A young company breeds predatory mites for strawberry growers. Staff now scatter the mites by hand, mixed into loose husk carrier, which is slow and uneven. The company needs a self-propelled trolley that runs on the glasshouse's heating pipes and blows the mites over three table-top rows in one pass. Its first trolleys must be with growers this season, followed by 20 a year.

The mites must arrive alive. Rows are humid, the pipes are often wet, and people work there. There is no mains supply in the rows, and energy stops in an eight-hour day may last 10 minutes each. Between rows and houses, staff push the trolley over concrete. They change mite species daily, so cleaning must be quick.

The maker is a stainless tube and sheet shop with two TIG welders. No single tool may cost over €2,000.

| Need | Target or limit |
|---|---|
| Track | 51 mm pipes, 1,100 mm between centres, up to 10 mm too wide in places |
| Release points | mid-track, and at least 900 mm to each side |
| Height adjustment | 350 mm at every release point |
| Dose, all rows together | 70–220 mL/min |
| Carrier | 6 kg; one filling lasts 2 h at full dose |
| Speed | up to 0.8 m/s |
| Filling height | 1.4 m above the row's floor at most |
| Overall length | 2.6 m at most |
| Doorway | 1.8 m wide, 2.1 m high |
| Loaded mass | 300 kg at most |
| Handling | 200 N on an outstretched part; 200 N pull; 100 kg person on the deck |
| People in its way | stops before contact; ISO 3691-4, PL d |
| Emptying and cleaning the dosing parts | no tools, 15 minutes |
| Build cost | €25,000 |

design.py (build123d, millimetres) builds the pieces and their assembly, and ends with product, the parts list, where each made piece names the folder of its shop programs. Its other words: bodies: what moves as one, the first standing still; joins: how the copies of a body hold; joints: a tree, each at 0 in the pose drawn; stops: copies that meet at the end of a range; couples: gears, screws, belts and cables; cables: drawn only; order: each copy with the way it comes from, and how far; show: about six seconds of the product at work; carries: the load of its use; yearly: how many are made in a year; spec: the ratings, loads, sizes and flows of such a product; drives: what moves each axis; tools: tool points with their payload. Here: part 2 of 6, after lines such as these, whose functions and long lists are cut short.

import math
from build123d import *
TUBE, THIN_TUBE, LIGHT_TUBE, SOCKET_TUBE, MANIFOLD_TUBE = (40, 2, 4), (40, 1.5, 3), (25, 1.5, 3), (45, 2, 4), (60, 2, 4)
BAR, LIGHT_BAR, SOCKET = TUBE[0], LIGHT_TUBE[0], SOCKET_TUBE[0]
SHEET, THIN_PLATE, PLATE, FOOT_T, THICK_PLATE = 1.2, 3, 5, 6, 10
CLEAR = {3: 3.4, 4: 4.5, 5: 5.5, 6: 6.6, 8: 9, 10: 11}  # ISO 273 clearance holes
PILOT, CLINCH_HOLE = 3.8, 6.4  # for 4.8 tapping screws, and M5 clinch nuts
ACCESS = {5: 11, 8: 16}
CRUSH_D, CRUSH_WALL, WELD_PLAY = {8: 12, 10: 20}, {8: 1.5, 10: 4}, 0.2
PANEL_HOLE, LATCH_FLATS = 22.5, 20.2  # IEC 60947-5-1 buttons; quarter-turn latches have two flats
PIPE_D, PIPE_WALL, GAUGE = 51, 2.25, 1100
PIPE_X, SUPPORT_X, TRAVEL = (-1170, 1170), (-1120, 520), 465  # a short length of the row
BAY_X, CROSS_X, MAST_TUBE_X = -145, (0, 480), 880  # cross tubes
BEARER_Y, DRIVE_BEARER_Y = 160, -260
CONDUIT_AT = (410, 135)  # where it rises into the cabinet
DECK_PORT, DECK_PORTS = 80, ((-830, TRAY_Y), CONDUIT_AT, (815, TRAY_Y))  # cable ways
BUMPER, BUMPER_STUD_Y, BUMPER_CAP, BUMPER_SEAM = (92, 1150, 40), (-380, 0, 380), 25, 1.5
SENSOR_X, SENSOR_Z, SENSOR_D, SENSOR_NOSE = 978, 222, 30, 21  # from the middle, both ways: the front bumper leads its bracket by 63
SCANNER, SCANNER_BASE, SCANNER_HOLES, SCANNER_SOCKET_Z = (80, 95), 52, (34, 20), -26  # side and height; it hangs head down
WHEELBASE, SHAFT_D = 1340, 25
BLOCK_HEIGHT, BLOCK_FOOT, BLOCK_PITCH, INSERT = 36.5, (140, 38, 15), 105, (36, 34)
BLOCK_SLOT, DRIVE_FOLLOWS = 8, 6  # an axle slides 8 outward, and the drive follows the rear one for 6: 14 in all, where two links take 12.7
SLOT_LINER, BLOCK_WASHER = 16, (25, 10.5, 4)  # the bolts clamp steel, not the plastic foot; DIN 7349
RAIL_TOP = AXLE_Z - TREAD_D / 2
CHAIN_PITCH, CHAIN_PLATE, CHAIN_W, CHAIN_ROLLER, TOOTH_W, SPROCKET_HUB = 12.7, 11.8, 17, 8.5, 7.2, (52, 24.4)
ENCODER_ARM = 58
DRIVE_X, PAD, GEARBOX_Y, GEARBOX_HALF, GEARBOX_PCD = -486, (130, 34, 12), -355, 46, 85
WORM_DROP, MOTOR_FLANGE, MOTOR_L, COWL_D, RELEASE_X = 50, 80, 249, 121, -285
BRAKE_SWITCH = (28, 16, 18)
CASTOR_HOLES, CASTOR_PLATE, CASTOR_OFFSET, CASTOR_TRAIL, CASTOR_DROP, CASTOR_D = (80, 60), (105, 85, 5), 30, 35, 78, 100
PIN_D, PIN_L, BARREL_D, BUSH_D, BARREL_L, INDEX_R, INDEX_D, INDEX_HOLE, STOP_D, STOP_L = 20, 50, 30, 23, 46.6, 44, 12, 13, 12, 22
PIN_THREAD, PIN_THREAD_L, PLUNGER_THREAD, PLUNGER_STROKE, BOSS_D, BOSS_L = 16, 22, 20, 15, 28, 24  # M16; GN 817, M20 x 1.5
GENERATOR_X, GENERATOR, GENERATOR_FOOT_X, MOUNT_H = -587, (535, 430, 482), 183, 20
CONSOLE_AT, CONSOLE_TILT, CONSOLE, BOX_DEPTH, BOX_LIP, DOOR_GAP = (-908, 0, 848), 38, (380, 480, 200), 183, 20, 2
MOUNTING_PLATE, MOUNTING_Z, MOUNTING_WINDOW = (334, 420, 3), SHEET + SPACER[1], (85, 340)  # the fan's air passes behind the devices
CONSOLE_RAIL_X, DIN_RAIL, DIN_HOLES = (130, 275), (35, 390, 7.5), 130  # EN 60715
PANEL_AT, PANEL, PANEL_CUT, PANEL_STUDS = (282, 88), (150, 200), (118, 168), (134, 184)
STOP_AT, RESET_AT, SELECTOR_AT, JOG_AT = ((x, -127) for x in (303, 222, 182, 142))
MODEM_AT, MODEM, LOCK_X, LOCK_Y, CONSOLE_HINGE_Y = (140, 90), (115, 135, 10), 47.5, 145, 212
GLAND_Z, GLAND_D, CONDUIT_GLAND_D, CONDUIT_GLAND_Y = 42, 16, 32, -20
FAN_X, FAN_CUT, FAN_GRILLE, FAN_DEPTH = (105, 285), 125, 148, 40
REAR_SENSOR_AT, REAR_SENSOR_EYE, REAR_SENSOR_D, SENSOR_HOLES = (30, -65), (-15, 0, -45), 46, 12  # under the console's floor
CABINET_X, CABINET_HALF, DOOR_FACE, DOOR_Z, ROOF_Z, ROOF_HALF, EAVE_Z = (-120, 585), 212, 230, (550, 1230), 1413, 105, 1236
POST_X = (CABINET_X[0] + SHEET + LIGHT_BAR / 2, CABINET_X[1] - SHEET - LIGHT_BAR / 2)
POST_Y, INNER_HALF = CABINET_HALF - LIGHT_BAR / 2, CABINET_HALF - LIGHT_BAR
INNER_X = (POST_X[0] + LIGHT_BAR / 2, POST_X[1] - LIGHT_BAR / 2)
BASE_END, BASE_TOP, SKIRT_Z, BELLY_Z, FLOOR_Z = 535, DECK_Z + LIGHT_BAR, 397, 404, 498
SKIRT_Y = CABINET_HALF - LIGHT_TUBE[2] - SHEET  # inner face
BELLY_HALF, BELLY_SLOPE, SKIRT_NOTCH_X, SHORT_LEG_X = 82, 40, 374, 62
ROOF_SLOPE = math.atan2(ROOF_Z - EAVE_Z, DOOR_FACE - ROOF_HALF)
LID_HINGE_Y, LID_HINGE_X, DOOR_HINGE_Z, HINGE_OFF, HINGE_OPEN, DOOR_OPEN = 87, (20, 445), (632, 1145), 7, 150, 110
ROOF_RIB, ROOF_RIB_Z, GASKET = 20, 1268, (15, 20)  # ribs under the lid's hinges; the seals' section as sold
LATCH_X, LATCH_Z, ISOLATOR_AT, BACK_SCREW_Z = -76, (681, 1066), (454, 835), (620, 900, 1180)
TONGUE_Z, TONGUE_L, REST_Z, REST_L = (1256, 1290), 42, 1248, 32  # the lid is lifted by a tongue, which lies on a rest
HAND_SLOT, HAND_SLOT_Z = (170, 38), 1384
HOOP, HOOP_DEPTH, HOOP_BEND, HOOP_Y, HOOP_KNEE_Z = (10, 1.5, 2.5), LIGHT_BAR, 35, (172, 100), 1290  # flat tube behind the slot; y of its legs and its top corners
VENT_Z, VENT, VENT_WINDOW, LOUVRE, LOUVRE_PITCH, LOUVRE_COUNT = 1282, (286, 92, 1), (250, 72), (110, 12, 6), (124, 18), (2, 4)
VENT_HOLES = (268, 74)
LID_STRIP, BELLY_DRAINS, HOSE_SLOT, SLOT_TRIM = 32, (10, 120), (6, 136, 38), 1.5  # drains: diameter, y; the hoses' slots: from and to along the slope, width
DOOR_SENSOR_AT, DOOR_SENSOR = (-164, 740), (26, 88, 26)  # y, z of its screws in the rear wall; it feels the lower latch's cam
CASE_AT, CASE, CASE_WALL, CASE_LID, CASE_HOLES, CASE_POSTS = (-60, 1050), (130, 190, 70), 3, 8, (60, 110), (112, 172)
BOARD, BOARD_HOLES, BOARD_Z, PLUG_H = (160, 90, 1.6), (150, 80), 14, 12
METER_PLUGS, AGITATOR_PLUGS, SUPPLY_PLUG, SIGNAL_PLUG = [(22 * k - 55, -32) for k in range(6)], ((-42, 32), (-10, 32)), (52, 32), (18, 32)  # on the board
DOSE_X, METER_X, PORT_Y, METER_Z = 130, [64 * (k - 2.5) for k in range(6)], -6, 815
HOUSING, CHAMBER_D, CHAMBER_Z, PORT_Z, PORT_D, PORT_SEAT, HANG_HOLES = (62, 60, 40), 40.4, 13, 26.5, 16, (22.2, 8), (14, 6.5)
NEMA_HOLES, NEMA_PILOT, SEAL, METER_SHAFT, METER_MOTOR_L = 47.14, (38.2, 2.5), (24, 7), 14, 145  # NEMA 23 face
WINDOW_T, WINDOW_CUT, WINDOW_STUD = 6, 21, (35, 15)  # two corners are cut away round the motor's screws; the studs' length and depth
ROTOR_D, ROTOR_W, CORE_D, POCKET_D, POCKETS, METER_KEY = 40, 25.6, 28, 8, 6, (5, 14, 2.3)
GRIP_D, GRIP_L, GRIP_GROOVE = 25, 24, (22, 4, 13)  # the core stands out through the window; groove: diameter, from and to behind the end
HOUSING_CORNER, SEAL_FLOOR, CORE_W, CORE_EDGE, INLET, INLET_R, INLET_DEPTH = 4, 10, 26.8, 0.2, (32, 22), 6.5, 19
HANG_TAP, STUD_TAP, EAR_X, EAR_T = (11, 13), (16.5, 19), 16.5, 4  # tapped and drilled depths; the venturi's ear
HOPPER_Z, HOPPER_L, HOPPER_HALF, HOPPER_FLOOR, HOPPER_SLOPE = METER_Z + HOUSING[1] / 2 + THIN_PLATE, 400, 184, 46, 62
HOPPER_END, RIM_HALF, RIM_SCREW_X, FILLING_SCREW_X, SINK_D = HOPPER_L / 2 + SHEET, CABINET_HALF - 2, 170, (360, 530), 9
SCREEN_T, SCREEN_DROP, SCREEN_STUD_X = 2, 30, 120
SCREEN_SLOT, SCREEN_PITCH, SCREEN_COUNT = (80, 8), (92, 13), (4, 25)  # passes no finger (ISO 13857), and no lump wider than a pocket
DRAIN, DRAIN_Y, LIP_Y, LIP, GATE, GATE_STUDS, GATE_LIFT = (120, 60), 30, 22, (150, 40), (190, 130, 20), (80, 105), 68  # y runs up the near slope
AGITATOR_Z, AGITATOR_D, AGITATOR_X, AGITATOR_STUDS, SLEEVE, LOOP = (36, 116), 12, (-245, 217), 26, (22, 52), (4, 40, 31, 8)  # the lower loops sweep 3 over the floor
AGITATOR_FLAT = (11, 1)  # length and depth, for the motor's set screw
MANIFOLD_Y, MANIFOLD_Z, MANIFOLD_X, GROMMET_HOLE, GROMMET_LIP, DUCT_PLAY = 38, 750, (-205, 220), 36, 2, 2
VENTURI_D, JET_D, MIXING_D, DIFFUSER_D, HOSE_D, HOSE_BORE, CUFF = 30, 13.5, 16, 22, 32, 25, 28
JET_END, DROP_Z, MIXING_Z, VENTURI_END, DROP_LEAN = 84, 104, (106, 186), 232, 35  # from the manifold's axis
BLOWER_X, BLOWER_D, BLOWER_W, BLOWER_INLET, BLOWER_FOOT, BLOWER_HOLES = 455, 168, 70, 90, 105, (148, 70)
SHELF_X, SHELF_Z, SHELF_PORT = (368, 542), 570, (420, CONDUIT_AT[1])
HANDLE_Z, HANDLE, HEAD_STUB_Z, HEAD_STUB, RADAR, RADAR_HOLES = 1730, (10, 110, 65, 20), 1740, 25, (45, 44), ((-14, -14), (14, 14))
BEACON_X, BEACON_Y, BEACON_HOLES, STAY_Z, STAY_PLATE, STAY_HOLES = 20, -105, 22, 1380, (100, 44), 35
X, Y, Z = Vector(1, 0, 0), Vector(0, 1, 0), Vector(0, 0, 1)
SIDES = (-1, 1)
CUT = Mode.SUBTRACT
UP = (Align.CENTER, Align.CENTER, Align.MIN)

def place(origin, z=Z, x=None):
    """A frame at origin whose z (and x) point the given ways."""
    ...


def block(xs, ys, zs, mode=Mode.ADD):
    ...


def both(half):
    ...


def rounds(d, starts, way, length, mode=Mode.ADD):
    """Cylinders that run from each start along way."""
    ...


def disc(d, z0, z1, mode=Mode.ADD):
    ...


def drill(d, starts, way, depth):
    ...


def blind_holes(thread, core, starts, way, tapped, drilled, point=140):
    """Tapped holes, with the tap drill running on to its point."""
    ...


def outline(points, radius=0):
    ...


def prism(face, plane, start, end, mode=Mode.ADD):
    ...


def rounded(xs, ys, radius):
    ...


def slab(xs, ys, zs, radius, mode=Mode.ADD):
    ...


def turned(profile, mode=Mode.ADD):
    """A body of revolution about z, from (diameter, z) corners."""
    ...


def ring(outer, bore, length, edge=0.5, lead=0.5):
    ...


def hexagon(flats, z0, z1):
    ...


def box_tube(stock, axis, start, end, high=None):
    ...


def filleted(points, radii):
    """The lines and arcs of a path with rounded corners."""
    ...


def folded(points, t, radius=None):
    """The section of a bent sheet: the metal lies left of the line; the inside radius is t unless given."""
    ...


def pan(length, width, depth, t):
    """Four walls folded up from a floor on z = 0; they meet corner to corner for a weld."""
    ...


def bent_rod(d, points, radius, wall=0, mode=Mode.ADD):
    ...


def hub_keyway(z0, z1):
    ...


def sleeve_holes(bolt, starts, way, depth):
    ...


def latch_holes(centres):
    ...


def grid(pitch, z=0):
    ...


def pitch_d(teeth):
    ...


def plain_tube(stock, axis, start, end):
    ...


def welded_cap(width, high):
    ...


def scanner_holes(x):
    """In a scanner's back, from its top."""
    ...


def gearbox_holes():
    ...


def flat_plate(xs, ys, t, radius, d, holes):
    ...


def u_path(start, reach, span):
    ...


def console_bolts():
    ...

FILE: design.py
def make_console_lid():
    """Built as it is folded, face down, so y runs the other way."""
    length, width, depth = CONSOLE
    spot = lambda x, y: (x - length / 2, -y)
    with BuildPart() as lid:
        pan(length, width, depth - BOX_DEPTH - DOOR_GAP, SHEET)
        drill(PANEL_HOLE, [spot(*at) for at in (STOP_AT, RESET_AT, SELECTOR_AT, JOG_AT, MODEM_AT)], Z, SHEET)
        latch_holes([spot(LOCK_X, s * LOCK_Y) for s in SIDES])
        with Locations(spot(*PANEL_AT)):
            Box(*PANEL_CUT, SHEET, align=UP, mode=CUT)
            drill(CLEAR[4], grid(PANEL_STUDS), Z, SHEET)
    return lid.part


def make_mounting_plate():
    length, width, t = MOUNTING_PLATE
    with BuildPart() as plate:
        slab(both(length / 2), both(width / 2), (0, t), 5)
        drill(CLEAR[8], console_bolts(), Z, t)
        drill(CLINCH_HOLE, [(x - CONSOLE[0] / 2, s * DIN_HOLES) for x in CONSOLE_RAIL_X for s in SIDES], Z, t)
        with BuildSketch():
            with Locations(((sum(CONSOLE_RAIL_X) - CONSOLE[0]) / 2, 0)):
                RectangleRounded(*MOUNTING_WINDOW, 10)
        extrude(amount=t, mode=CUT)
    return plate.part


# Cabinet: walls are built with y and z as they stand on the trolley

def make_base_rail():
    with BuildPart() as rail:
        box_tube(LIGHT_TUBE, "X", CABINET_X[0] + SHEET, BASE_END)
        sleeve_holes(8, [(x, 0, LIGHT_BAR / 2) for x in CROSS_X], -Z, LIGHT_BAR)
    return rail.part


def make_end_bar():
    return plain_tube(LIGHT_TUBE, "Y", *both(INNER_HALF))


def rim_screws():
    """Those of the hopper, then those of the filling deck."""
    return [(x, y) for x in (DOSE_X - RIM_SCREW_X, DOSE_X + RIM_SCREW_X, *FILLING_SCREW_X) for y in both(POST_Y)]


def make_hopper_bar():
    with BuildPart() as bar:
        box_tube(LIGHT_TUBE, "X", *INNER_X)
        drill(PILOT, [(x, 0, LIGHT_BAR / 2) for x, _ in rim_screws()[::2]], -Z, LIGHT_TUBE[1])
    return bar.part


def make_side_bar():
    return plain_tube(LIGHT_TUBE, "X", *INNER_X)


def corner_post(bottom):
    with BuildPart() as post:
        box_tube(LIGHT_TUBE, "Z", 0, DOOR_Z[1] - bottom)
        drill(PILOT, [(0, LIGHT_BAR / 2, z - bottom) for z in BACK_SCREW_Z], -Y, LIGHT_TUBE[1])
    return post.part


def make_rear_post():
    return corner_post(BASE_TOP)


def make_front_post():
    return corner_post(SKIRT_Z)


def make_short_leg():
    return plain_tube(LIGHT_TUBE, "Z", 0, BELLY_Z - BASE_TOP)


def make_long_leg():
    return plain_tube(LIGHT_TUBE, "Z", 0, FLOOR_Z - BASE_TOP)


def belly_line():
    """The underside of the belly, from the rear posts to the front ones."""
    rise = math.tan(math.radians(BELLY_SLOPE))
    left, right = DOSE_X - BELLY_HALF, DOSE_X + BELLY_HALF
    return [(INNER_X[0] + 1, BELLY_Z + (left - INNER_X[0] - 1) * rise), (left, BELLY_Z), (right, BELLY_Z), (right + (FLOOR_Z - BELLY_Z) / rise, FLOOR_Z), (INNER_X[1], FLOOR_Z)]


def on_belly(side):
    """The middle of the hoses' slot in the rear or front slope; z points out of the belly."""
    up = (X * side).rotate(Axis.Y, -side * BELLY_SLOPE)
    return place(Vector(DOSE_X + side * BELLY_HALF, MANIFOLD_Y, BELLY_Z) + up * sum(HOSE_SLOT[:2]) / 2, up.cross(Y) * -side, up)


def hose_slot(grow):
    start, end, width = HOSE_SLOT
    with BuildSketch() as slot:
        SlotOverall(end - start + 2 * grow, width + 2 * grow)
    return slot.face()


def make_belly():
    with BuildPart() as belly:
        prism(folded(belly_line(), SHEET), Plane.XZ, *both(SKIRT_Y))
        for side in SIDES:
            prism(hose_slot(0), Plane(on_belly(side)), -SHEET, 0, CUT)
        drill(CONDUIT_GLAND_D + 0.5, [(*CONDUIT_AT, FLOOR_Z)], Z, SHEET)
        drill(BELLY_DRAINS[0], [(DOSE_X, y, BELLY_Z) for y in both(BELLY_DRAINS[1])], Z, SHEET)
    return belly.part


def make_skirt():
    line = belly_line()
    edge = [(INNER_X[0], line[0][1]), *line[1:4], (SKIRT_NOTCH_X, SKIRT_Z), (INNER_X[1], SKIRT_Z), (INNER_X[1], DOOR_Z[0]), (INNER_X[0], DOOR_Z[0])]
    with BuildPart() as skirt:
        prism(outline(edge, 1), Plane.XZ, *both(SHEET / 2))
    return skirt.part


def roof_z(y):
    """The height of the roof's slope at that distance from the middle."""
    return ROOF_Z - (y - ROOF_HALF) * math.tan(ROOF_SLOPE)


def gable(bottom):
    inset = SHEET * math.tan(ROOF_SLOPE / 2)
    half = [(CABINET_HALF, bottom), (CABINET_HALF, roof_z(CABINET_HALF + SHEET) - SHEET * math.tan(math.pi / 4 - ROOF_SLOPE / 2)), (ROOF_HALF - inset, ROOF_Z - SHEET)]
    prism(outline(half + [(-y, z) for y, z in reversed(half)], 3), Plane.YZ, 0, SHEET)


def make_rear_wall():
    with BuildPart() as wall:
        gable(DOOR_Z[0])
        for (width, high), z in ((HAND_SLOT, HAND_SLOT_Z), (VENT_WINDOW, VENT_Z)):
            prism(rounded(both(width / 2), (z - high / 2, z + high / 2), 5), Plane.YZ, 0, SHEET, CUT)
        drill(CLEAR[5], [(0, DOOR_SENSOR_AT[0], DOOR_SENSOR_AT[1] + z) for z in both(SENSOR_HOLES)], X, SHEET)
        drill(CLEAR[5], [(0, y, VENT_Z + z) for y, z, _ in grid(VENT_HOLES)], X, SHEET)
    return wall.part


def hoop_path():
    half = [(HOOP_Y[0], DOOR_Z[1]), (HOOP_Y[0], HOOP_KNEE_Z), (HOOP_Y[1], ROOF_Z - SHEET - 1 - HOOP[0] / 2)]
    return [(0, y, z) for y, z in half + [(-y, z) for y, z in reversed(half)]]


def make_grip_hoop():
    """It stands on the frame, behind the rear wall. The fingers close round it, clear of the slot's cut edge, and a pull of 200 N gives 35 MPa."""
    high, wall, radius = HOOP
    points = hoop_path()
    with BuildPart() as hoop:
        with BuildSketch(Plane(points[0], x_dir=X, z_dir=Z)) as section:
            RectangleRounded(HOOP_DEPTH, high, radius)
            RectangleRounded(HOOP_DEPTH - 2 * wall, high - 2 * wall, radius - wall, mode=CUT)
        sweep(section.sketch, Wire(filleted(points, [HOOP_BEND] * len(points))))
    return hoop.part


def make_front_wall():
    with BuildPart() as wall:
        gable(FLOOR_Z)
        drill(CLEAR[6], [(0, s * STAY_HOLES, STAY_Z) for s in SIDES], X, SHEET)
        drill(CLEAR[5], [(0, CASE_AT[0] + y, CASE_AT[1] + z) for y, z, _ in grid(CASE_HOLES)], X, SHEET)
    return wall.part


def make_back_wall():
    y = CABINET_HALF + SHEET
    with BuildPart() as wall:
        prism(folded([(y, DOOR_Z[0]), (y, roof_z(y)), (ROOF_HALF, ROOF_Z), (LID_HINGE_Y + DOOR_GAP / 2, ROOF_Z)], SHEET), Plane.YZ, *CABINET_X)
        drill(CLEAR[5], [(x, y, z) for x in POST_X for z in BACK_SCREW_Z], -Y, SHEET)
    return wall.part


def roof_y(z):
    return ROOF_HALF + (ROOF_Z - z) / math.tan(ROOF_SLOPE)


REST_CORNER = LIGHT_BAR / 2 - LIGHT_TUBE[2]
REST_Y = REST_CORNER - roof_y(REST_Z + REST_CORNER) + (LIGHT_TUBE[2] + SHEET) / math.sin(ROOF_SLOPE)


def make_hopper_lid():
    with BuildPart() as lid:
        prism(folded([(LID_HINGE_Y - DOOR_GAP / 2, ROOF_Z), (-ROOF_HALF, ROOF_Z), (-DOOR_FACE, EAVE_Z)], SHEET), Plane.YZ, *CABINET_X)
        prism(folded([(-roof_y(z), z) for z in reversed(TONGUE_Z)], SHEET), Plane.YZ, CABINET_X[1], CABINET_X[1] + TONGUE_L)
    return lid.part


def make_lid_strip():
    """It doubles the lid's eave."""
    with BuildPart() as strip:
        slab(CABINET_X, (0, LID_STRIP), (0, SHEET), 2)
    return strip.part


def roof_rib(side):
    """It takes a hinge's stop into the sheet, along the top and down that side's slope."""
    line = [(LID_HINGE_Y + side * 3, ROOF_Z - SHEET), (side * (ROOF_HALF - SHEET * math.tan(ROOF_SLOPE / 2)), ROOF_Z - SHEET),
            (side * (roof_y(ROOF_RIB_Z) - SHEET / math.sin(ROOF_SLOPE)), ROOF_RIB_Z)]
    with BuildPart() as rib:
        prism(folded(line[::-side], ROOF_RIB, 2), Plane.YZ, *both(THIN_PLATE / 2))
    return rib.part


def make_lid_rib():
    return roof_rib(-1)


def make_roof_rib():
    return roof_rib(1)


def make_lid_rest():
    return plain_tube(LIGHT_TUBE, "X", 0, REST_L)


DOOR = (CABINET_X[1] - CABINET_X[0], DOOR_Z[1] - DOOR_Z[0], DOOR_FACE - CABINET_HALF - DOOR_GAP)
DOOR_AT = place((sum(CABINET_X) / 2, -DOOR_FACE, sum(DOOR_Z) / 2), Y, X)


def make_door():
    """Built as it is folded, face down, so y runs downward."""
    spot = lambda x, z: (x - sum(CABINET_X) / 2, sum(DOOR_Z) / 2 - z)
    with BuildPart() as door:
        pan(*DOOR, SHEET)
        drill(PANEL_HOLE, [spot(*ISOLATOR_AT)], Z, SHEET)
        latch_holes([spot(LATCH_X, z) for z in LATCH_Z])
    return door.part


def make_vent_plate():
    length, width, high = LOUVRE
    t = VENT[2]
    with BuildPart() as hood:
        prism(outline([(-width / 2, 0), (width / 2, 0), (-width / 2, high)]), Plane.YZ, *both(length / 2))
        prism(outline([(-length / 2, 0), (length / 2, 0), (length / 2 - high, high), (high - length / 2, high)]), Plane.XZ, *both(width / 2), Mode.INTERSECT)
    with BuildPart() as plate:
        block(both(VENT[0] / 2), both(VENT[1] / 2), (0, t))
        drill(CLEAR[5], grid(VENT_HOLES), Z, t)
        for z, mode in ((t, Mode.ADD), (0, CUT)):
            with GridLocations(*LOUVRE_PITCH, *LOUVRE_COUNT), Locations((0, 0, z)):
                add(hood.part, mode=mode)
    return plate.part


def blower_screws():
    return [(BLOWER_X + x, MANIFOLD_Y - BLOWER_FOOT + y) for x, y, _ in grid(BLOWER_HOLES)]


def make_blower_shelf():
    with BuildPart() as shelf:
        slab(SHELF_X, both(INNER_HALF), (0, THIN_PLATE), 2)
        drill(CLINCH_HOLE, blower_screws(), Z, THIN_PLATE)
        with Locations(SHELF_PORT):
            Box(DECK_PORT, DECK_PORT, THIN_PLATE, align=UP, mode=CUT)
        slab((SHELF_X[0] + 30, SHELF_X[1] - 30), (MANIFOLD_Y - 50, MANIFOLD_Y + 35), (0, THIN_PLATE), 10, CUT)  # lets spilt water through
    return shelf.part


def make_filling_deck():
    """It roofs the bay in front of the hopper; the blower's air comes down behind the hopper, straight from the louvres."""
    return flat_plate((DOSE_X + HOPPER_END, INNER_X[1]), both(RIM_HALF), SHEET, 2, CLEAR[5], rim_screws()[4:])


def make_dosing_board():
    with BuildPart() as board:
        block(both(BOARD[0] / 2), both(BOARD[1] / 2), (0, BOARD[2]))
        drill(3.2, grid(BOARD_HOLES), Z, BOARD[2])
    return board.part


# Dosing unit: x from its middle plane, z from the hopper's floor

HOPPER_RISE, HOPPER_TOP = math.tan(math.radians(HOPPER_SLOPE)), DOOR_Z[1] - HOPPER_Z
HOPPER_KNEE = (HOPPER_HALF - HOPPER_FLOOR / 2) * HOPPER_RISE
ON_SLOPE = Pos(0, -HOPPER_FLOOR / 2, 0) * Rot(180 - HOPPER_SLOPE, 0, 0)  # the near slope's outside, y running up it
MOTOR_SCREWS, WINDOW_STUDS = ([(a * NEMA_HOLES / 2, a * lean * NEMA_HOLES / 2) for a in SIDES] for lean in (1, -1))
PADDLE_X = (METER_X, [sum(METER_X[k:k + 2]) / 2 for k in (0, 2, 4)])  # one over each inlet, and three that break the arch above them


def hang_screws():
    return [(x + s * HANG_HOLES[0], PORT_Y + PORT_Z - HANG_HOLES[1]) for x in METER_X for s in SIDES]


def inlet(middle):
    return Pos(middle) * rounded(both(INLET[0] / 2), both(INLET[1] / 2), INLET_R)


def make_hopper_floor():
    """Its screws are sunk, so that the loops sweep it clean."""
    with BuildPart() as floor:
        block(both(HOPPER_L / 2), both(HOPPER_FLOOR / 2 + 3), (-THIN_PLATE, 0))
        for x in METER_X:
            prism(inlet((x, PORT_Y)), Plane.XY, -THIN_PLATE, 0, CUT)
        drill(CLEAR[4], hang_screws(), -Z, THIN_PLATE)
        with Locations(*hang_screws()):
            Cone(0, SINK_D / 2, SINK_D / 2, align=(Align.CENTER, Align.CENTER, Align.MAX), mode=CUT)  # ISO 10642, M4
    return floor.part


def funnel(side):
    line = [(side * y, z) for y, z in ((HOPPER_FLOOR / 2, 0), (HOPPER_HALF, HOPPER_KNEE), (HOPPER_HALF, HOPPER_TOP), (RIM_HALF, HOPPER_TOP))]
    with BuildPart() as wall:
        prism(folded(line[::side], SHEET), Plane.YZ, *both(HOPPER_L / 2))
        drill(CLEAR[5], [(x, side * POST_Y, HOPPER_TOP) for x in both(RIM_SCREW_X)], Z, SHEET)
        drill(5, [(x, side * POST_Y, HOPPER_TOP) for x in both(SCREEN_STUD_X)], Z, SHEET)  # M5 clinch studs
        if side < 0:
            slope = Plane(ON_SLOPE)
            prism(rounded(both(DRAIN[0] / 2), (DRAIN_Y, DRAIN_Y + DRAIN[1]), 8), slope, -SHEET, 0, CUT)
            drill(5, [slope.from_local_coords((x, GATE_STUDS[1], 0)) for x in both(GATE_STUDS[0])], -slope.z_dir, SHEET)  # M5 clinch studs
    return wall.part


def make_funnel():
    return funnel(1)


def make_drain_funnel():
    """The near wall has the opening through which the hopper is emptied into a tray, and brushed out."""
    return funnel(-1)


def make_drain_lip():
    with BuildPart() as lip:
        slab(both(LIP[0] / 2), (0, LIP[1]), (0, SHEET), 2)
    return lip.part


def make_drain_gate():
    """It stands on the lip, and is pulled up by its flange."""
    width, top, flange = GATE
    with BuildPart() as gate:
        prism(folded([(LIP_Y, 0), (top, 0), (top, flange)], SHEET), Plane.YZ, *both(width / 2))
        with BuildSketch():
            with Locations(*((x, GATE_STUDS[1] - GATE_LIFT / 2) for x in both(GATE_STUDS[0]))):
                SlotOverall(GATE_LIFT + 5, CLEAR[5], rotation=90)
        extrude(amount=SHEET, mode=CUT)
    return gate.part


def make_hopper_end():
    """It reaches down to carry the manifold."""
    side, _, radius = MANIFOLD_TUBE
    middle, half = MANIFOLD_Z - HOPPER_Z, (side + WELD_PLAY) / 2
    near, far, bottom, top = -HOPPER_FLOOR / 2 - 3, MANIFOLD_Y + half + 14, middle - half - 14, HOPPER_TOP + SHEET
    edge = [(near, (-near - HOPPER_FLOOR / 2) * HOPPER_RISE), (near, bottom), (far, bottom), (far, (far - HOPPER_FLOOR / 2) * HOPPER_RISE),
            (HOPPER_HALF, HOPPER_KNEE), (HOPPER_HALF, top), (-HOPPER_HALF, top), (-HOPPER_HALF, HOPPER_KNEE)]
    with BuildPart() as end:
        prism(outline(edge, 2), Plane.XY, 0, SHEET)
        drill(AGITATOR_D + 0.5, [(0, z) for z in AGITATOR_Z], Z, SHEET)
        drill(5, [(0, z + off) for z in AGITATOR_Z for off in both(AGITATOR_STUDS)], Z, SHEET)  # M5 clinch studs
        slab((MANIFOLD_Y - half, MANIFOLD_Y + half), (middle - half, middle + half), (0, SHEET), radius, CUT)
    return end.part


def make_hopper_screen():
    """Sunk, so that nothing spills off it: it keeps hands from the agitators, and lumps from the meters. Its flanges lie on z = 0."""
    half = [(HOPPER_HALF - 5, -SCREEN_DROP), (HOPPER_HALF - 5, 0), (RIM_HALF, 0)]
    with BuildPart() as screen:
        prism(folded([(-y, z) for y, z in reversed(half)] + half, SCREEN_T), Plane.YZ, *both(HOPPER_L / 2 - 1))
        with BuildSketch(Plane.XY.offset(-SCREEN_DROP)):
            with GridLocations(*SCREEN_PITCH, *SCREEN_COUNT):
                SlotOverall(*SCREEN_SLOT)
        extrude(amount=SCREEN_T, mode=CUT)
        drill(CLEAR[5], grid((2 * SCREEN_STUD_X, 2 * POST_Y)), Z, SCREEN_T)
        drill(ACCESS[5], grid((2 * RIM_SCREW_X, 2 * POST_Y)), Z, SCREEN_T)  # it comes off without the hopper's own screws
    return screen.part


def make_meter_housing():
    """The gearbox bears on z = 0; y is up. It stays under the hopper: window and rotor come off toward the door, the motor toward the back."""
    width, high, length = HOUSING
    with BuildPart() as housing:
        slab(both(width / 2), both(high / 2), (0, length), HOUSING_CORNER)
        turned([(0, 0), (NEMA_PILOT[0] + 1, 0), (NEMA_PILOT[0], 0.5), NEMA_PILOT, (SEAL[0] + 1, NEMA_PILOT[1]), (SEAL[0], NEMA_PILOT[1] + 0.5), (SEAL[0], SEAL_FLOOR),
                (METER_SHAFT + 1, SEAL_FLOOR), (METER_SHAFT + 1, CHAMBER_Z), (CHAMBER_D, CHAMBER_Z), (CHAMBER_D, length - 0.5), (CHAMBER_D + 1, length), (0, length)], CUT)
        drill(CLEAR[5], MOTOR_SCREWS, Z, length)
        blind_holes(5, 4.2, [(*stud, length) for stud in WINDOW_STUDS], -Z, *STUD_TAP)
        prism(inlet((0, PORT_Z)), Plane.XZ, -high / 2, INLET_DEPTH - high / 2, CUT)
        drill(PORT_D, [(0, -high / 2, PORT_Z)], Y, high / 2)
        drill(PORT_SEAT[0], [(0, -high / 2, PORT_Z)], Y, PORT_SEAT[1])
        blind_holes(4, 3.3, [(s * HANG_HOLES[0], high / 2, HANG_HOLES[1]) for s in SIDES], -Y, *HANG_TAP)
        blind_holes(4, 3.3, [(EAR_X, -high / 2, PORT_Z)], Y, *HANG_TAP)
    return housing.part


def make_meter_window():
    x, y = HOUSING[0] / 2, HOUSING[1] / 2 - 0.5
    half = [(x, -y), (x, y - WINDOW_CUT), (x - WINDOW_CUT, y)]
    with BuildPart() as window:
        prism(outline(half + [(-a, -b) for a, b in half], 4), Plane.XY, 0, WINDOW_T)
        drill(CLEAR[5], WINDOW_STUDS, Z, WINDOW_T)
        disc(GRIP_D + 0.6, 0, WINDOW_T, CUT)
    return window.part


def make_rotor_core():
    """Its grooved grip draws it off the shaft; the window holds it in by its shoulder."""
    groove, near, far = GRIP_GROOVE
    end = CORE_W + GRIP_L
    with BuildPart() as core:
        turned([(METER_SHAFT + 1, 0), (CORE_D - 2 * CORE_EDGE, 0), (CORE_D, CORE_EDGE), (CORE_D, CORE_W), (GRIP_D, CORE_W), (GRIP_D, end - far), (groove, end - far),
                (groove, end - near), (GRIP_D, end - near), (GRIP_D, end - 1), (GRIP_D - 2, end), (METER_SHAFT + 1, end), (METER_SHAFT, end - 0.5), (METER_SHAFT, 0.5)])
        block((0, METER_SHAFT / 2 + METER_KEY[2]), both(METER_KEY[0] / 2), (0, end), CUT)  # DIN 6885, 5 x 5
    return core.part


def make_rotor():
    """Six pockets give 3.7 mL a turn."""
    with BuildPart() as rotor:
        with BuildSketch() as section:
            Circle(ROTOR_D / 2)
            with PolarLocations(ROTOR_D / 2, POCKETS):
                Circle(POCKET_D / 2, mode=CUT)
            fillet([v for v in section.vertices() if abs(Vector(v).length - ROTOR_D / 2) < 0.01], 1)
            Circle(CORE_D / 2, mode=CUT)
        extrude(amount=ROTOR_W / 2, both=True)
    return rotor.part


def make_venturi():
    """z runs with the air from the manifold's axis; the drop pipe stands toward +x, and its ear is screwed under the meter.

    35 m3/h gives 68 m/s in the jet and 20 m/s in the hose. A mixing bore five diameters long and the diffuser win back 19.5 mbar
    against the longest hose's 16, so the drop pipe lies 3 mbar under the room."""
    face, off, under = MANIFOLD_TUBE[0] / 2 + GROMMET_LIP, MANIFOLD_Y - PORT_Y, MANIFOLD_Z - METER_Z + HOUSING[1] / 2
    root, cone = JET_END - 14, JET_END - 6
    drop = [(0, 0, DROP_Z), (off, 0, DROP_Z - off / math.tan(math.radians(DROP_LEAN))), (off, 0, under - PORT_SEAT[1] + 0.5)]
    with BuildPart() as venturi:
        turned([(0, face - 7), (VENTURI_D - 2, face - 7), (VENTURI_D, face - 5), (VENTURI_D, face), (38, face), (38, face + 4), (31, face + 10), (31, DROP_Z),
                (HOSE_BORE, DROP_Z + 16), (HOSE_BORE, VENTURI_END - 10), (HOSE_BORE + 1.5, VENTURI_END - 7), (HOSE_BORE, VENTURI_END), (0, VENTURI_END)])  # 25 hose spigot with a bead
        bent_rod(PORT_SEAT[0] - 0.4, drop, 20)
        slab((off - 12, off + 12), (-EAR_X - 6, 12), (under, under + EAR_T), 5)
        drill(CLEAR[4], [(off, -EAR_X, under)], Z, EAR_T)
        turned([(0, root), (26, root), (26, JET_END + 6), (MIXING_D, MIXING_Z[0]), (MIXING_D, MIXING_Z[1]), (DIFFUSER_D, VENTURI_END), (0, VENTURI_END)], CUT)
        bent_rod(PORT_D, drop, 20, mode=CUT)
        turned([(0, root), (JET_D + 6, root), (JET_D + 3, cone), (JET_D + 3, JET_END), (0, JET_END)])
        turned([(0, 0), (25, 0), (25, 45), (JET_D, cone), (JET_D, JET_END), (0, JET_END)], CUT)
    return venturi.part


def make_manifold():
    side, wall, _ = MANIFOLD_TUBE
    with BuildPart() as manifold:
        box_tube(MANIFOLD_TUBE, "X", *MANIFOLD_X)
        drill(GROMMET_HOLE, [(x, 0, -side / 2) for x in METER_X], Z, wall)
    return manifold.part


def make_duct_cap():
    return welded_cap(MANIFOLD_TUBE[0], MANIFOLD_TUBE[0])


def make_agitator_shaft():
    with BuildPart() as shaft:
        disc(AGITATOR_D, *AGITATOR_X)  # bright bar, h9
        chamfer(shaft.edges().filter_by(GeomType.CIRCLE), 0.5)
        block((AGITATOR_D / 2 - AGITATOR_FLAT[1], AGITATOR_D), both(AGITATOR_D), (AGITATOR_X[0], AGITATOR_X[0] + AGITATOR_FLAT[0]), CUT)
    return shaft.part


def make_agitator_sleeve():
    with BuildPart() as sleeve:
        ring(SLEEVE[0], AGITATOR_D, SLEEVE[1])
        drill(5, [(0, 0, SLEEVE[1] / 2)], -X, SLEEVE[0])  # M5
    return sleeve.part


def make_agitator_loop():
    d, span, reach, radius = LOOP
    with BuildPart() as loop:
        bent_rod(d, u_path(SLEEVE[0] / 2, reach, span), radius)
    return loop.part


# Standard parts

HEX = {4: (7, 2.8, 3.2), 5: (8, 3.5, 4.7), 6: (10, 4, 5.2), 8: (13, 5.3, 6.8), 10: (16, 6.4, 8.4), 16: (24, 10, 14.8)}  # flats, head, nut


def make_hex_bolt(d, length):
    with BuildPart() as bolt:
        hexagon(HEX[d][0], 0, HEX[d][1])
        disc(d, -length, 0)
    return bolt.part


def make_cap_screw(d, length):
    with BuildPart() as screw:
        disc({3: 5.5, 4: 7, 5: 8.5, 6: 10, 8: 13}[d], 0, d)
        disc(d, -length, 0)
    return screw.part


def make_round_head_screw(d, length, head, high):
    with BuildPart() as screw:
        turned([(0, -length), (d, -length), (d, 0), (head, 0), (head, high / 3), (head / 2, high), (0, high)])
    return screw.part


def make_button_screw(d, length):
    return make_round_head_screw(d, length, *{5: (9.5, 2.75), 8: (14, 4.4)}[d])


def make_sunk_screw():
    with BuildPart() as screw:
        turned([(0, -12), (4, -12), (4, -2.48), (8.96, 0), (0, 0)])
    return screw.part


def make_tapping_screw():
    return make_round_head_screw(4.8, 13, 9.1, 4)


def make_nut(d, nylon=0):
    with BuildPart() as nut:
        hexagon(HEX[d][0], 0, HEX[d][2])
        if nylon:
            disc(HEX[d][0] - 1, 0, HEX[d][2] + nylon)
        disc(d, 0, 2 * d, CUT)
    return nut.part


def make_sleeve(outer, bore, z0, z1):
    """Washers, set screws, studs, standoffs and seals."""
    with BuildPart() as sleeve:
        disc(outer, z0, z1)
        if bore:
            disc(bore, z0, z1, CUT)
    return sleeve.part


def make_clinch_nut():
    with BuildPart() as nut:
        turned([(5, -0.9), (CLINCH_HOLE, -0.9), (CLINCH_HOLE, 0), (8.7, 0), (8.7, 2), (5, 2)])
    return nut.part


def make_knurled_nut():
    with BuildPart() as nut:
        turned([(5, 0), (10, 0), (10, 6.5), (20, 6.5), (20, 11.5), (5, 11.5)])
    return nut.part

def make_thin_nut(d, flats, high):
    with BuildPart() as nut:
        hexagon(flats, 0, high)
        disc(d, 0, high, CUT)
    return nut.part


def make_key(width, high, length):
    with BuildPart() as key:
        with BuildSketch():
            SlotOverall(length, width, rotation=90)
        extrude(amount=high)
    return key.part


def make_shoulder_screw(length):
    with BuildPart() as screw:
        turned([(0, -PIN_THREAD_L), (PIN_THREAD, -PIN_THREAD_L), (PIN_THREAD, 0), (PIN_D - 0.6, 0), (PIN_D - 0.05, 0.3), (PIN_D - 0.05, length), (30, length), (30, length + 13),
                (28, length + 14), (0, length + 14)])
        with BuildSketch(Plane.XY.offset(length + 14)):
            RegularPolygon(5, 6, major_radius=False)
        extrude(amount=-9, mode=CUT)
    return screw.part


def make_bush():
    with BuildPart() as bush:
        turned([(PIN_D, 1.5), (30, 1.5), (30, 0), (BUSH_D + 0.06, 0), (BUSH_D + 0.06, -14.2), (BUSH_D - 1, -15), (PIN_D, -15)])
    return bush.part


def make_gland(d, cable):
    """The panel's face is z = 0."""
    with BuildPart() as gland:
        hexagon(d + 4, 0, 4)
        turned([(0, -8), (d, -8), (d, 8), (d + 4, 8), (d + 4, 18), (cable + 3, 24), (0, 24)])
        disc(cable + 0.5, -8, 24, CUT)
    return gland.part


def make_port_liner():
    half = DECK_PORT / 2
    with BuildPart() as liner:
        slab(both(half + 4), both(half + 4), (0, 2), 4)
        slab(both(half), both(half), (-6, 0), 1)
        slab(both(half - 2), both(half - 2), (-6, 2), 1, CUT)
    return liner.part


def make_slot_trim():
    with BuildPart() as trim:
        prism(hose_slot(3), Plane.XY, 0, 6)
        prism(hose_slot(0), Plane.XY, -SHEET - 2, 0)
        prism(hose_slot(-SLOT_TRIM), Plane.XY, -SHEET - 2, 6, CUT)
    return trim.part


def make_earth_stud():
    with BuildPart() as stud:
        turned([(0, 0), (7.5, 0), (7.5, 1), (6, 1), (6, 12), (0, 12)])
    return stud.part


def make_earth_lug():
    """It lies on the stud's collar; the wire leaves along x."""
    with BuildPart() as lug:
        disc(12, 1, 2)
        block((0, 12), both(2.5), (1, 2))
        rounds(6, [(9, 0, 4)], X, 9)
        disc(6.4, 1, 2, CUT)
    return lug.part


# Track, running gear and castors: bought

def make_rail_pipe():
    return make_sleeve(PIPE_D, PIPE_D - 2 * PIPE_WALL, *PIPE_X)


def make_rail_support():
    pipe_z = RAIL_TOP - PIPE_D / 2
    with BuildPart() as support:
        block(both(25), both(GAUGE / 2 + 20), (0, 4))
        for y in both(GAUGE / 2):
            slab(both(25), (y - 15, y + 15), (4, pipe_z - 15), 3)
            slab(both(23), (y - 13, y + 13), (4, pipe_z - 15), 1, CUT)
            drill(PIPE_D, [(-25, y, pipe_z)], X, 50)
    return support.part


def make_pillow_block():
    """The shaft runs along z; the foot lies toward -y."""
    length, width, high = BLOCK_FOOT
    with BuildPart() as housing:
        block(both(length / 2), (-BLOCK_HEIGHT, high - BLOCK_HEIGHT), both(width / 2))
        block(both(35), (-BLOCK_HEIGHT, 0), both(10))
        disc(70, -10, 10)
        for s in SIDES:
            rounds(52, [(0, 0, s * 10)], -s * Z, 2, CUT)
        disc(INSERT[0] + 0.1, -20, 20, CUT)
        with BuildSketch(Plane.XZ.offset(BLOCK_HEIGHT)):
            with Locations(*((x, 0) for x in both(BLOCK_PITCH / 2))):
                SlotCenterToCenter(BLOCK_SLOT, SLOT_LINER)
        extrude(amount=-high, mode=CUT)
        rounds(6, [(0, 34, 0)], Y, 10)  # grease nipple
    return housing.part


def make_slot_liner():
    """Moulded into a pillow block's foot, and as high as it: 18 kN of preload put 160 MPa on its steel."""
    with BuildPart() as liner:
        with BuildSketch():
            SlotCenterToCenter(BLOCK_SLOT, SLOT_LINER)
            SlotCenterToCenter(BLOCK_SLOT, CLEAR[10], mode=CUT)
        extrude(amount=BLOCK_FOOT[2])
    return liner.part


def make_hub(outer, bore, z0, z1, screw_z, screw=6):
    """The turning ring of a bought unit, with a set screw toward -x."""
    with BuildPart() as hub:
        disc(outer, z0, z1)
        disc(bore, z0, z1, CUT)
        drill(screw, [(0, 0, screw_z)], -X, outer)
    return hub.part


def make_sprocket(teeth):
    hub_d, hub_l = SPROCKET_HUB
    radius = pitch_d(teeth) / 2
    with BuildPart() as sprocket:
        with BuildSketch():
            Circle(radius + 3)
            with PolarLocations(radius, teeth):
                Circle(CHAIN_ROLLER / 2 + 0.1, mode=CUT)
        extrude(amount=TOOTH_W / 2, both=True)
        disc(hub_d, 0, hub_l)
        disc(SHAFT_D, -TOOTH_W, hub_l, CUT)
        hub_keyway(-TOOTH_W, hub_l)
        drill(6, [(0, 0, 16)], -X, hub_d)  # M6
    return sprocket.part


def make_chain(centres, teeth):
    """A closed chain round wheels at x = 0 and x = centres; its links are drawn as one."""
    first, second = (pitch_d(z) / 2 for z in teeth)
    lean = math.asin((second - first) / centres)

    links = int(centres * math.cos(lean) / CHAIN_PITCH)

    def loop(side):
        at = lambda s, along, off: Vector(along, s * (first + side * off), 0).rotate(Axis.Z, s * math.degrees(lean))
        half, waist, end = CHAIN_PLATE / 2, CHAIN_PLATE / 2 - 2, centres * math.cos(lean)
        knots = [0, *(CHAIN_PITCH * (k + 0.25) for k in range(2, links - 1)), end]
        edges = [Edge.make_three_point_arc(at(1, x, half), tip, at(-1, x, half)) for x, tip in ((0, (-first - side * half, 0)), (end, (centres + second + side * half, 0)))]
        for s in SIDES:  # the waists of the side plates
            for k, (a, b) in enumerate(zip(knots, knots[1:])):
                ends = at(s, a, half), at(s, b, half)
                edges.append(Edge.make_line(*ends) if k in (0, len(knots) - 2) else Edge.make_three_point_arc(ends[0], at(s, (a + b) / 2, waist), ends[1]))
        return Wire(edges)

    with BuildPart() as chain:
        prism(Face(loop(1), [loop(-1)]), Plane.XY, *both(CHAIN_W / 2))
        add([Solid.make_cylinder(radius + 3.1, TOOTH_W + 0.4, Plane((x, 0, -TOOTH_W / 2 - 0.2))) for x, radius in ((0, first), (centres, second))], mode=CUT)
    return chain.part


def make_encoder():
    with BuildPart() as encoder:
        disc(58, 0, 40)
        slab((0, ENCODER_ARM + 9), (-10, BLOCK_SLOT + 10), (0, 1.5), 4)
        with BuildSketch():
            with Locations((ENCODER_ARM, BLOCK_SLOT / 2)):
                SlotCenterToCenter(BLOCK_SLOT, CLEAR[5], rotation=90)  # along the sill, for the axle's take-up
        extrude(amount=1.5, mode=CUT)
        disc(INSERT[0] + 0.1, 0, 40, CUT)
        rounds(12, [(0, 27, 25)], Y, 14)  # M12 socket
    return encoder.part


def make_gearmotor():
    with BuildPart() as unit:
        prism(rounded(both(60), (-84, 60), 10), Plane.XZ, *both(36))
        rounds(100, [(0, -GEARBOX_HALF, 0)], Y, 2 * GEARBOX_HALF)
        with Locations(place((0, 0, -WORM_DROP), -X, Y)):
            disc(70, 55, MOTOR_FLANGE - 8)
            disc(120, MOTOR_FLANGE - 8, MOTOR_FLANGE)
            disc(106, MOTOR_FLANGE, 205)
            disc(COWL_D, 205, MOTOR_FLANGE + MOTOR_L)  # over brake and fan; 38 stay free behind it
            with Locations((0, 0, MOTOR_FLANGE + 10)), PolarLocations(55, 20):
                Box(10, 3, 115, align=UP)
        slab((-185, -105), both(40), (0, 50), 6)  # terminal box
        drill(40.1, [(0, -GEARBOX_HALF, 0)], Y, 2 * GEARBOX_HALF)
        drill(77, [(0, -12.1, 0)], Y, 24.2)
        drill(8, [(x, GEARBOX_HALF, z) for x, z in gearbox_holes()], -Y, 15)
    return unit.part


def make_brake_lever():
    """It hangs below the frame. Latched to the rear, it holds the brake off; the 20:1 worm runs backward, and about 70 N push the trolley."""
    with BuildPart() as lever:
        disc(8, 0, 30)
        disc(18, 30, 65)
        fillet(lever.edges().group_by(Axis.Z)[-1], 6)
    return lever.part


def make_brake_switch():
    """It sits under the cowl, z = 0, and the lever at rest holds its plunger in: released, or with a broken lead, the safety chain is open."""
    length, width, high = BRAKE_SWITCH
    with BuildPart() as switch:
        slab((8, 8 + length), both(width / 2), (-high, 1), 2)
        rounds(COWL_D, [(0, 0, COWL_D / 2)], X, 2 * length, CUT)
        rounds(5, [(4, 0, 5 - high)], X, 4)  # plunger
    return switch.part


def make_gearmotor_hub():
    with BuildPart() as hub:
        disc(76, GEARBOX_HALF - 12, GEARBOX_HALF + 12)  # worm wheel
        disc(SHAFT_D + 2, 0, 2 * GEARBOX_HALF, CUT)
        ring(40, SHAFT_D, 2 * GEARBOX_HALF)
        hub_keyway(0, 2 * GEARBOX_HALF)
    return hub.part


def make_castor_top():
    with BuildPart() as top:
        slab(both(50), both(40), (-3, 0), 8)
        disc(62, -8, -3)
        disc(20, -15, -8)
        drill(CLEAR[8], grid(CASTOR_HOLES), -Z, 3)
    return top.part


def make_castor_fork():
    cheek = [(-30, -14), (34, -14), (CASTOR_TRAIL + 13, -CASTOR_DROP), (CASTOR_TRAIL + 4, -CASTOR_DROP - 13), (CASTOR_TRAIL - 11, -CASTOR_DROP - 8), (-26, -34)]
    with BuildPart() as fork:
        disc(68, -16, -8.1)
        disc(20.1, -15.1, -8, CUT)
        for s in SIDES:
            prism(outline(cheek, 3), Plane.XZ, *sorted((s * 19, s * 22)))
        rounds(12, [(CASTOR_TRAIL, -22, -CASTOR_DROP)], Y, 44)
        rounds(16, [(CASTOR_TRAIL, y, -CASTOR_DROP) for y in (-27, 22)], Y, 5)
        prism(outline([(24, -13), (37, -17), (62, -18), (96, -38), (94, -43), (60, -25), (24, -22)], 1.5), Plane.XZ, *both(24))  # brake pedal
    return fork.part


def make_castor_hub():
    with BuildPart() as hub:
        turned([(12.1, -18.5), (26, -18.5), (30, -7), (66, -7), (70, -16), (78, -16), (78, 16), (70, 16), (66, 7), (30, 7), (26, 18.5), (12.1, 18.5)])
    return hub.part


def make_castor_tyre():
    with BuildPart() as tyre:
        disc(CASTOR_D, -16, 16)
        fillet(tyre.edges().filter_by(GeomType.CIRCLE), 7)
        disc(78, -16, 16, CUT)
    return tyre.part


def make_plunger_body():
    """Its lock nut bears on the boss at z = 0."""
    with BuildPart() as body:
        disc(PLUNGER_THREAD, -BOSS_L, 0)
        hexagon(27, 0, 9)
        hexagon(22, 9, 19)
        disc(INDEX_D + 0.1, -BOSS_L, 19, CUT)
    return body.part


def make_plunger_pin():
    tip = -BOSS_L - PLUNGER_STROKE
    with BuildPart() as pin:
        turned([(0, tip), (INDEX_D - 2, tip), (INDEX_D, tip + 1), (INDEX_D, 19), (22, 19), (22, 38), (33, 44), (33, 50), (24, 54), (0, 54)])
    return pin.part


def make_bumper():
    reach, length, high = BUMPER
    with BuildPart() as bumper:
        with BuildSketch(Plane.XZ) as section:
            Polygon((0, -high / 2), (reach * 0.6, 2 - high / 2), (reach, -12), (reach, 12), (reach * 0.6, high / 2 - 2), (0, high / 2), align=None)
            fillet([v for v in section.vertices() if v.X > 1], 11)
        extrude(amount=length / 2, both=True)
        rim = section.sketch_local.wire()
        for y in both(length / 2 - BUMPER_CAP):  # the seams of its end caps
            prism(Face(rim, [rim.offset_2d(-BUMPER_SEAM)]), Plane.XZ, y - BUMPER_SEAM / 2, y + BUMPER_SEAM / 2, CUT)
        rounds(8, [(0, y, 0) for y in BUMPER_STUD_Y], -X, BAR + 12)
    return bumper.part


def make_rail_sensor():
    with BuildPart() as sensor:
        disc(SENSOR_D, -24, 28)
        disc(SENSOR_D - 2, -34, -24)
        hexagon(36, -5, 0)
        disc(12, 28, 42)
    return sensor.part


def make_scanner():
    """Its back is x = 0 and its top z = 0; the window, at the bottom, looks along the row 50 over the pipes."""
    side, high = SCANNER
    with BuildPart() as scanner:
        slab((0, side), both(side / 2), (-SCANNER_BASE, 0), 8)
        with Locations((side / 2, 0, -high)):
            Cone(side / 2 - 12, side / 2 - 3, high - SCANNER_BASE, align=UP)
        for s in SIDES:
            rounds(12, [(side / 2, s * side / 2, SCANNER_SOCKET_Z)], s * Y, 12)  # M12 sockets, in and on
        drill(5, scanner_holes(0), X, 9)
    return scanner.part


# Generator: one bought unit

def make_generator_frame():
    length, width, high = GENERATOR
    x, y, low, top = length / 2 - 12, width / 2 - 12, MOUNT_H + 12, high - 12
    with BuildPart() as frame:
        for s in SIDES:
            bent_rod(24, [(0, s * y, low), (x, s * y, low), (x, s * y, top), (-x, s * y, top), (-x, s * y, low), (0, s * y, low)], 55)
            block((s * GENERATOR_FOOT_X - 25, s * GENERATOR_FOOT_X + 25), both(y), (MOUNT_H + 3, MOUNT_H + 18))
            block(both(x), (s * (y - 22), s * (y + 6)), (358, 386))
            block((s * x - 6, s * x + 6), both(y), (360, 384))
        rounds(40, grid((2 * GENERATOR_FOOT_X, 2 * BEARER_Y)), Z, MOUNT_H + 3)  # rubber mounts
        drill(8, grid((2 * GENERATOR_FOOT_X, 2 * BEARER_Y)), Z, 16)
        block(both(x), (y - 6, y + 6), (286, 310))  # the far side's lower rail
        block((-223, -8), (-y - 9, -y - 6), (90, 386))  # heat shield
        block((-x - 5, -x + 60), both(130), (290, 362))  # switch box
    return frame.part


def make_generator_tank():
    with BuildPart() as tank:
        with BuildSketch(Plane.XY.offset(386)):
            RectangleRounded(385, 358, 30)
        extrude(amount=52, taper=8)
        fillet(tank.edges().group_by(Axis.Z)[-1], 16)
        with BuildSketch(Plane.XY.offset(386)):
            RectangleRounded(370, 350, 30)
        extrude(amount=-62, taper=8)
        fillet(tank.edges().group_by(Axis.Z)[0], 20)
        slab(both(197), both(190), (386, 389), 30)  # seam
        rounds(50, [(-8, 0, 438)], Z, 8)
        rounds(84, [(-8, 0, 446)], Z, 14)  # filler cap
        rounds(30, [(92, -60, 438)], Z, 6)  # gauge
        rounds(10, grid((300, 370), 389), Z, 6)  # bolts
        rounds(16, [(112, -120, 300)], Z, 26)  # fuel tap and its lever
        block((109, 115), (-150, -120), (302, 314))
    return tank.part


def make_generator_engine():
    floor = MOUNT_H + 18
    with BuildPart() as engine:
        block((-205, 205), both(55), (floor, floor + 22))
        slab((10, 160), (-70, 110), (floor + 22, 245), 20)  # crankcase
        with Locations(place((0, 20, 165), X, Y)):
            disc(170, -225, -10)  # alternator
            disc(110, -10, 20)
            disc(235, 160, 215)  # fan housing
            disc(165, 215, 240)  # recoil starter
        for k in range(8):  # cylinder and its fins
            block((38, 138), (-160 + 11 * k, -156 + 11 * k), (168, 282))
        block((52, 124), (-170, -60), (180, 272))
        slab((178, 232), (-185, -85), (130, 272), 12)  # air filter
        block((124, 180), (-150, -110), (205, 250))  # carburettor
        slab((-120, 20), (-165, -55), (170, 278), 15)  # silencer
        block((15, 55), (-140, -110), (215, 245))
        rounds(14, [(100, -140, 270)], Z + X / 4, 42)  # plug cap
        bent_rod(7, [(140, -130, 245), (140, -130, 290), (215, -130, 290)], 15)  # throttle lever
    return engine.part


def make_generator_valve_cover():
    with BuildPart() as cover:
        prism(outline([(-46, -45), (46, -45), (40, 20), (24, 48), (-24, 48), (-40, 20)], 9), Plane.XY, 0, 6)
        extrude(Plane.XY.offset(6) * outline([(-35, -25), (35, -25), (24, 42), (-24, 42)], 11), 24, dir=Z, taper=10)
        rounds(10, [(s * x, y, 6) for s in SIDES for x, y in ((37, -36), (35, 18))], Z, 5)
    return cover.part


def make_mains_plug():
    with BuildPart() as plug:
        turned([(0, 0), (58, 0), (58, 22), (46, 26), (44, 60), (24, 85), (0, 85)])
    return plug.part


# Doors' fittings: a panel's outer face is z = 0

def make_hinge_frame_leaf(stop):
    """The pin runs along z; the leaves are welded on y = -7."""
    with BuildPart() as leaf:
        for s in SIDES:
            span = sorted((s * 12.2, s * 25))
            disc(12, *span)
            block((-13, -1), (-HINGE_OFF, -3), span)
            prism(outline([(0, -4), (13, -4), (13, -1), (0, -1)]).rotate(Axis.Z, stop), Plane.XY, *span)
        prism(outline([(10.5, -4), (13, -4), (13, -1), (10.5, -1)]).rotate(Axis.Z, stop), Plane.XY, -25, 25)  # opening stop
        disc(5.97, -25, 25, CUT)
    return leaf.part


def make_hinge_door_leaf():
    with BuildPart() as leaf:
        disc(12, -12, 12)
        block((1, 13), (-HINGE_OFF, -4), both(12))
        disc(6.1, -12, 12, CUT)
    return leaf.part


def make_latch_housing():
    with BuildPart() as housing:
        turned([(12.1, -16), (22, -16), (22, 0), (28, 0), (28, 2), (24, 4), (12.1, 4)])
        for s in SIDES:
            block(both(11), (s * 10, s * 12), (-16, 0), CUT)
    return housing.part


def make_latch_spindle(grip, wing):
    with BuildPart() as spindle:
        disc(12, -grip, 4.1)
        block(both(4), both(4), (-grip - 3, -grip))
        disc(6, -grip - 3, -grip + 10, CUT)
        if wing:
            disc(24, 4.1, 16)
            prism(outline([(-36, -6), (0, -11), (36, -6), (36, 6), (0, 11), (-36, 6)], 4), Plane.XY, 16, 28)
        else:
            disc(17, 4.1, 6)
            block(both(6), both(1.5), (6, 9))  # double-bit key face
    return spindle.part


def make_latch_cam():
    """Both edges of its tongue are bent back, and draw the door onto its seal."""
    with BuildPart() as cam:
        slab(both(10), both(9), (-3, 0), 4)
        block((-13, -8), both(4), (-3, 0))
        face = [(-12, -4.5), (-4, 0), (4, 0), (12, -4.5)]
        prism(outline(face + [(y, z - 3) for y, z in reversed(face)]), Plane.YZ, -32, -13)
        block(both(4), both(4), (-3, 0), CUT)
    return cam.part


def make_gasket(length, width):
    """Drawn at its free height; shut, the door squeezes it by 16% and the lid by 21%."""
    with BuildPart() as gasket:
        slab(both(length / 2 - 4), both(width / 2 - 4), (0, GASKET[1]), 10)  # the hollow section is drawn full
        slab(both(length / 2 - 4 - GASKET[0]), both(width / 2 - 4 - GASKET[0]), (0, GASKET[1]), 2, CUT)
    return gasket.part


# Controls: bought

def make_button(collar, head, high):
    """The operator of a 22 mm button."""
    with BuildPart() as button:
        turned([(0, -14), (22, -14), (22, 0), (collar, 0), (collar, high / 3), (head, high / 3 + 0.5), (head, high - 3), (head - 6, high), (0, high)])
    return button.part


def make_switch(square):
    """The operator of a 22 mm rotary switch, on a round or a square collar."""
    with BuildPart() as switch:
        slab(both(15), both(15), (0, 8), 2) if square else disc(29, 0, 8)
        disc(22, -14, 14)
        slab(both(11), both(3), (14, 27), 2)
    return switch.part


def make_modem():
    length, width, high = MODEM
    with BuildPart() as modem:
        slab(both(length / 2), both(width / 2), (0, high), 18)
        fillet(modem.edges().group_by(Axis.Z)[-1], 4)
        disc(22, -14, 0)
    return modem.part


def make_filter_unit(depth):
    """It snaps into its cut-out from outside; mat and impeller are left out."""
    half = FAN_CUT / 2 - 0.1
    barb = [(half + 0.7, -SHEET), (half, -SHEET - 4)]
    with BuildPart() as unit:
        slab(both(FAN_GRILLE / 2), both(FAN_GRILLE / 2), (0, 8), 6)
        block(both(half), both(half), (-depth, 0))
        prism(outline(barb + [(-x, z) for x, z in reversed(barb)]), Plane.XZ, *both(20))
        slab(both(half - 4), both(half - 4), (3 - depth, 5), 4, CUT)
        for z in (5, -depth):
            with Locations((0, 0, z)), GridLocations(11, 0, 10, 1):
                Box(6, 2 * half - 16, 3, align=UP, mode=CUT)
    return unit.part


def make_rear_sensor():
    """Its foot lies under the console's floor, z = 0, and its eye looks level along the row."""
    look = -X.rotate(Axis.Y, CONSOLE_TILT)
    with BuildPart() as sensor:
        slab(both(12), both(SENSOR_HOLES + 8), (-12, 0), 4)
        block((-12, 6), both(8), (REAR_SENSOR_EYE[2], -12))
        with Locations(place(REAR_SENSOR_EYE, look)):
            disc(REAR_SENSOR_D, -14, 44)
            disc(REAR_SENSOR_D - 10, 42, 44, CUT)
        drill(5, [(0, y, 0) for y in both(SENSOR_HOLES)], -Z, 10.5)
    return sensor.part


def make_radar():
    side, length = RADAR
    with BuildPart() as radar:
        slab(both(side / 2), both(side / 2), (0, length), 5)
        disc(24, length, length + 3)  # lens
        block((-side / 2 - 13, 0), both(7), (8, 30))  # angled M12 plug
        drill(CLEAR[4], RADAR_HOLES, Z, length)
    return radar.part


def make_door_sensor():
    width, length, high = DOOR_SENSOR
    with BuildPart() as sensor:
        slab(both(width / 2), (SENSOR_HOLES + 6 - length, SENSOR_HOLES + 6), (0, high), 3)
        drill(5, [(0, y, 0) for y in both(SENSOR_HOLES)], Z, 10.5)
    return sensor.part


def case_entries():
    """Each lead's size, and where it leaves its plug, turns, and passes the case's wall. The board's x runs down the case."""
    leads = [*((5, plug, 46, -X) for plug in METER_PLUGS), *((4, plug, 60, -X) for plug in AGITATOR_PLUGS), (6, SUPPLY_PLUG, 49, -Y), (5, SIGNAL_PLUG, 61, -Y)]
    return [(d, Vector(y, -x, BOARD_Z + BOARD[2] + PLUG_H), Vector(y, -x, level), Vector(-CASE[0] / 2, -x, level) if out == -X else Vector(y, -CASE[1] / 2, level))
            for d, (x, y), level, out in leads]


def make_board_case():
    width, length, depth = CASE
    with BuildPart() as case:
        slab(both(width / 2), both(length / 2), (0, depth), 6)
        slab(both(width / 2 - CASE_WALL), both(length / 2 - CASE_WALL), (CASE_WALL, depth), 3, CUT)
        for holes, boss, high, screw in ((CASE_POSTS, 14, depth, 4), (BOARD_HOLES[::-1], 8, BOARD_Z, 3)):
            rounds(boss, grid(holes), Z, high)
            drill(screw, grid(holes, high), -Z, 10)
        rounds(12, grid(CASE_HOLES), Z, BOARD_Z - 3)
        drill(5, grid(CASE_HOLES), Z, 10)
        for d, _, turn, wall in case_entries():
            drill(d + 0.4, [wall], turn - wall, CASE_WALL)  # sealing membranes
    return case.part


def make_case_lid():
    with BuildPart() as lid:
        slab(both(CASE[0] / 2), both(CASE[1] / 2), (0, CASE_LID), 6)
        slab(both(CASE[0] / 2 - 16), both(CASE[1] / 2 - 16), (0, CASE_LID - CASE_WALL), 6, CUT)
        drill(CLEAR[4], grid(CASE_POSTS), Z, CASE_LID)
    return lid.part


def make_contact_block(width, depth):
    """Ring nut, holder and contacts are drawn as one block, which screws onto the neck from behind the panel."""
    with BuildPart() as contacts:
        slab(both(width / 2), both(width / 2), (-depth, 0), 4)
        disc(22, -14, 0, CUT)
    return contacts.part


def make_isolator_handle():
    with BuildPart() as handle:
        slab(both(32), both(32), (0, 10), 4)
        disc(52, 10, 18)
        slab(both(6), both(28), (18, 36), 4)
        disc(22, -14, 0)
    return handle.part


def make_touch_panel():
    with BuildPart() as panel:
        slab(both(PANEL[0] / 2), both(PANEL[1] / 2), (0, 6), 5)
        block(both(46), both(77), (5, 6), CUT)
        slab(both(PANEL_CUT[0] / 2 - 1), both(PANEL_CUT[1] / 2 - 1), (-34, 0), 3)
        rounds(4, grid(PANEL_STUDS), -Z, 8)
    return panel.part


def make_touch_glass():
    with BuildPart() as glass:
        block(both(46), both(77), (5, 5.8))
    return glass.part


def make_din_rail():
    width, length, high = DIN_RAIL
    with BuildPart() as rail:
        block(both(13.5), both(length / 2), (0, high))
        block(both(width / 2), both(length / 2), (high - 1, high))
        block(both(12.5), both(length / 2), (1, high), CUT)
        drill(CLEAR[5], [(0, y, 0) for y in both(DIN_HOLES)], Z, 1)
    return rail.part
